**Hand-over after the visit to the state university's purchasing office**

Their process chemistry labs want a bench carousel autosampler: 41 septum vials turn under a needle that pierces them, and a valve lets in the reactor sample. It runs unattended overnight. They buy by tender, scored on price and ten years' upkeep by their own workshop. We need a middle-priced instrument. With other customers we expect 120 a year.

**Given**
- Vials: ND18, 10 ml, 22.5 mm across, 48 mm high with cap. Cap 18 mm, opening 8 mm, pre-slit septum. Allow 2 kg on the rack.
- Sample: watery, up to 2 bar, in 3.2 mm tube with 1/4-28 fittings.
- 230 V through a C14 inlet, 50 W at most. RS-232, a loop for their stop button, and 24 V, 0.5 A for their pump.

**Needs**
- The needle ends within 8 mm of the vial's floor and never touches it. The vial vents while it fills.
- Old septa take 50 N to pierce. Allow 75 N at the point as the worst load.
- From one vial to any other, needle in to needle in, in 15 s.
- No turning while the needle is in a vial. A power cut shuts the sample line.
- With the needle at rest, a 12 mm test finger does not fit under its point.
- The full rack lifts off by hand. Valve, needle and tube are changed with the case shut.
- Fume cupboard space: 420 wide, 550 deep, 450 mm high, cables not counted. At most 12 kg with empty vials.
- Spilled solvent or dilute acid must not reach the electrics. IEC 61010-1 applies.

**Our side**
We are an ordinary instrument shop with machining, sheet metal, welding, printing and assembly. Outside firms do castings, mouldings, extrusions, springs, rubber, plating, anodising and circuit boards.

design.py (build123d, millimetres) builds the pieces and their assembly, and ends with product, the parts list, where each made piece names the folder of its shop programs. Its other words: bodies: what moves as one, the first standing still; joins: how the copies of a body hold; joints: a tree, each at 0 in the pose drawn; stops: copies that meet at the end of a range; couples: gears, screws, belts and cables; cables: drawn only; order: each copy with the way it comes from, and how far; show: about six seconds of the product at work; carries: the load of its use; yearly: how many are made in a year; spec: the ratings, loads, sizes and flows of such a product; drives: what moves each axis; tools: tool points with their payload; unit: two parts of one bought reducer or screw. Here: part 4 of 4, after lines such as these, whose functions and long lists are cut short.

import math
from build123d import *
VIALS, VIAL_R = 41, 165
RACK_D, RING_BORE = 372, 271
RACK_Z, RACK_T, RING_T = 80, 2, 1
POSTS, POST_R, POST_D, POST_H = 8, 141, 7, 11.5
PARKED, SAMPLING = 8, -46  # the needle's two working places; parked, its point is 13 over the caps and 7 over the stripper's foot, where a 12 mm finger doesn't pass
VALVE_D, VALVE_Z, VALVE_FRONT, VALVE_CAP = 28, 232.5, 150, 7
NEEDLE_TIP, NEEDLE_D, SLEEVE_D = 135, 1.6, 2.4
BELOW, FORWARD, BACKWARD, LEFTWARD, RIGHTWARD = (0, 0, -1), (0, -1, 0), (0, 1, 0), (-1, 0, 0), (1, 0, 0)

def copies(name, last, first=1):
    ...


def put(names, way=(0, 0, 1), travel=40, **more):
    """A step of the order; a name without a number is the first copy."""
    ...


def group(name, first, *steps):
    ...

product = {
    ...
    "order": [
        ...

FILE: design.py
        put("@stripper", path=[[0, 0, -2], [60, 0, 0]]), put(copies("Groove screw", 9, 8), RIGHTWARD),  # centred on the needle by its slots
        group("hub", "Hub", put(copies("Drive pin", 2))),
        put("@hub"), put(copies("Hub screw", 3)),
        group("rack", "Rack floor", put(copies("Rack post", POSTS)), put("Guide ring-1"), put(copies("Rack post", 2 * POSTS, POSTS + 1)), put("Guide ring-2"),
              put(copies("Rack screw", POSTS)), put(copies("Rack nut", POSTS), BELOW), put(copies("Vial", VIALS) + copies("Cap", VIALS) + copies("Septum", VIALS), travel=60)),
        put("@rack", path=[[0, 0, RACK_T + 0.2], [0, -45, 0], [0, 0, 20], [0, -200, 0]]), put(copies("Thumb screw", 2)),
        group("barrier", "Barrier plate", put("Light barrier", BELOW), put(copies("Barrier screw", 2), BELOW), put(copies("Barrier nut", 2))),
        # Phasing, on an open stand: a vial's septum is centred under the needle, and the plate is slid to the middle of the light; the mean of two opposite vials is locked.
        put("@barrier", path=[[0, 12, 0], [0, 0, -40]]), put(copies("Standoff screw", 6, 5), BELOW),
        group("tray", "Tray", put("Tray earth stud"), put(copies("Clinch nut", 4, 3), FORWARD), put("Ring terminal-4"), put("Lock washer-3"), put("Earth nut-3")),
        put("@tray", BELOW, 80), put(copies("Case screw", 2), BELOW), put(copies("Case screw", 4, 3), BACKWARD),
        *[put([f"Foot-{k}", f"Foot washer-{k}"], BELOW) for k in (1, 2, 3, 4)], put(copies("Foot screw", 4), BELOW),
    ],
    "show": [
        {"move": {"needle": PARKED}, "seconds": 0.4},
        {"move": {"rack": 3 * 360 / VIALS}, "seconds": 0.8},
        {"move": {"needle": SAMPLING}, "seconds": 2.7},
        {"move": {"needle": PARKED}, "seconds": 2.7},
        {"move": {"rack": 4 * 360 / VIALS}, "seconds": 0.4},
    ],
    "carries": [{"on": ["Rack floor-1"], "newtons": 20}],
    "spec": {
        "grams": 9600,
        "size": [RACK_D, None, 402],
        "volts": 230,
        "watts": 50,
        "loads": [{"on": "Needle-1", "newtons": 75, "way": [0, 0, 1], "at": [0, VIAL_R, NEEDLE_TIP]}],
        "flows": [{"of": "water", "bar": 2, "in": [-40, VIAL_R, VALVE_Z], "out": [0, VIAL_R, NEEDLE_TIP + 5], "bore": 0.8}],
    },
}
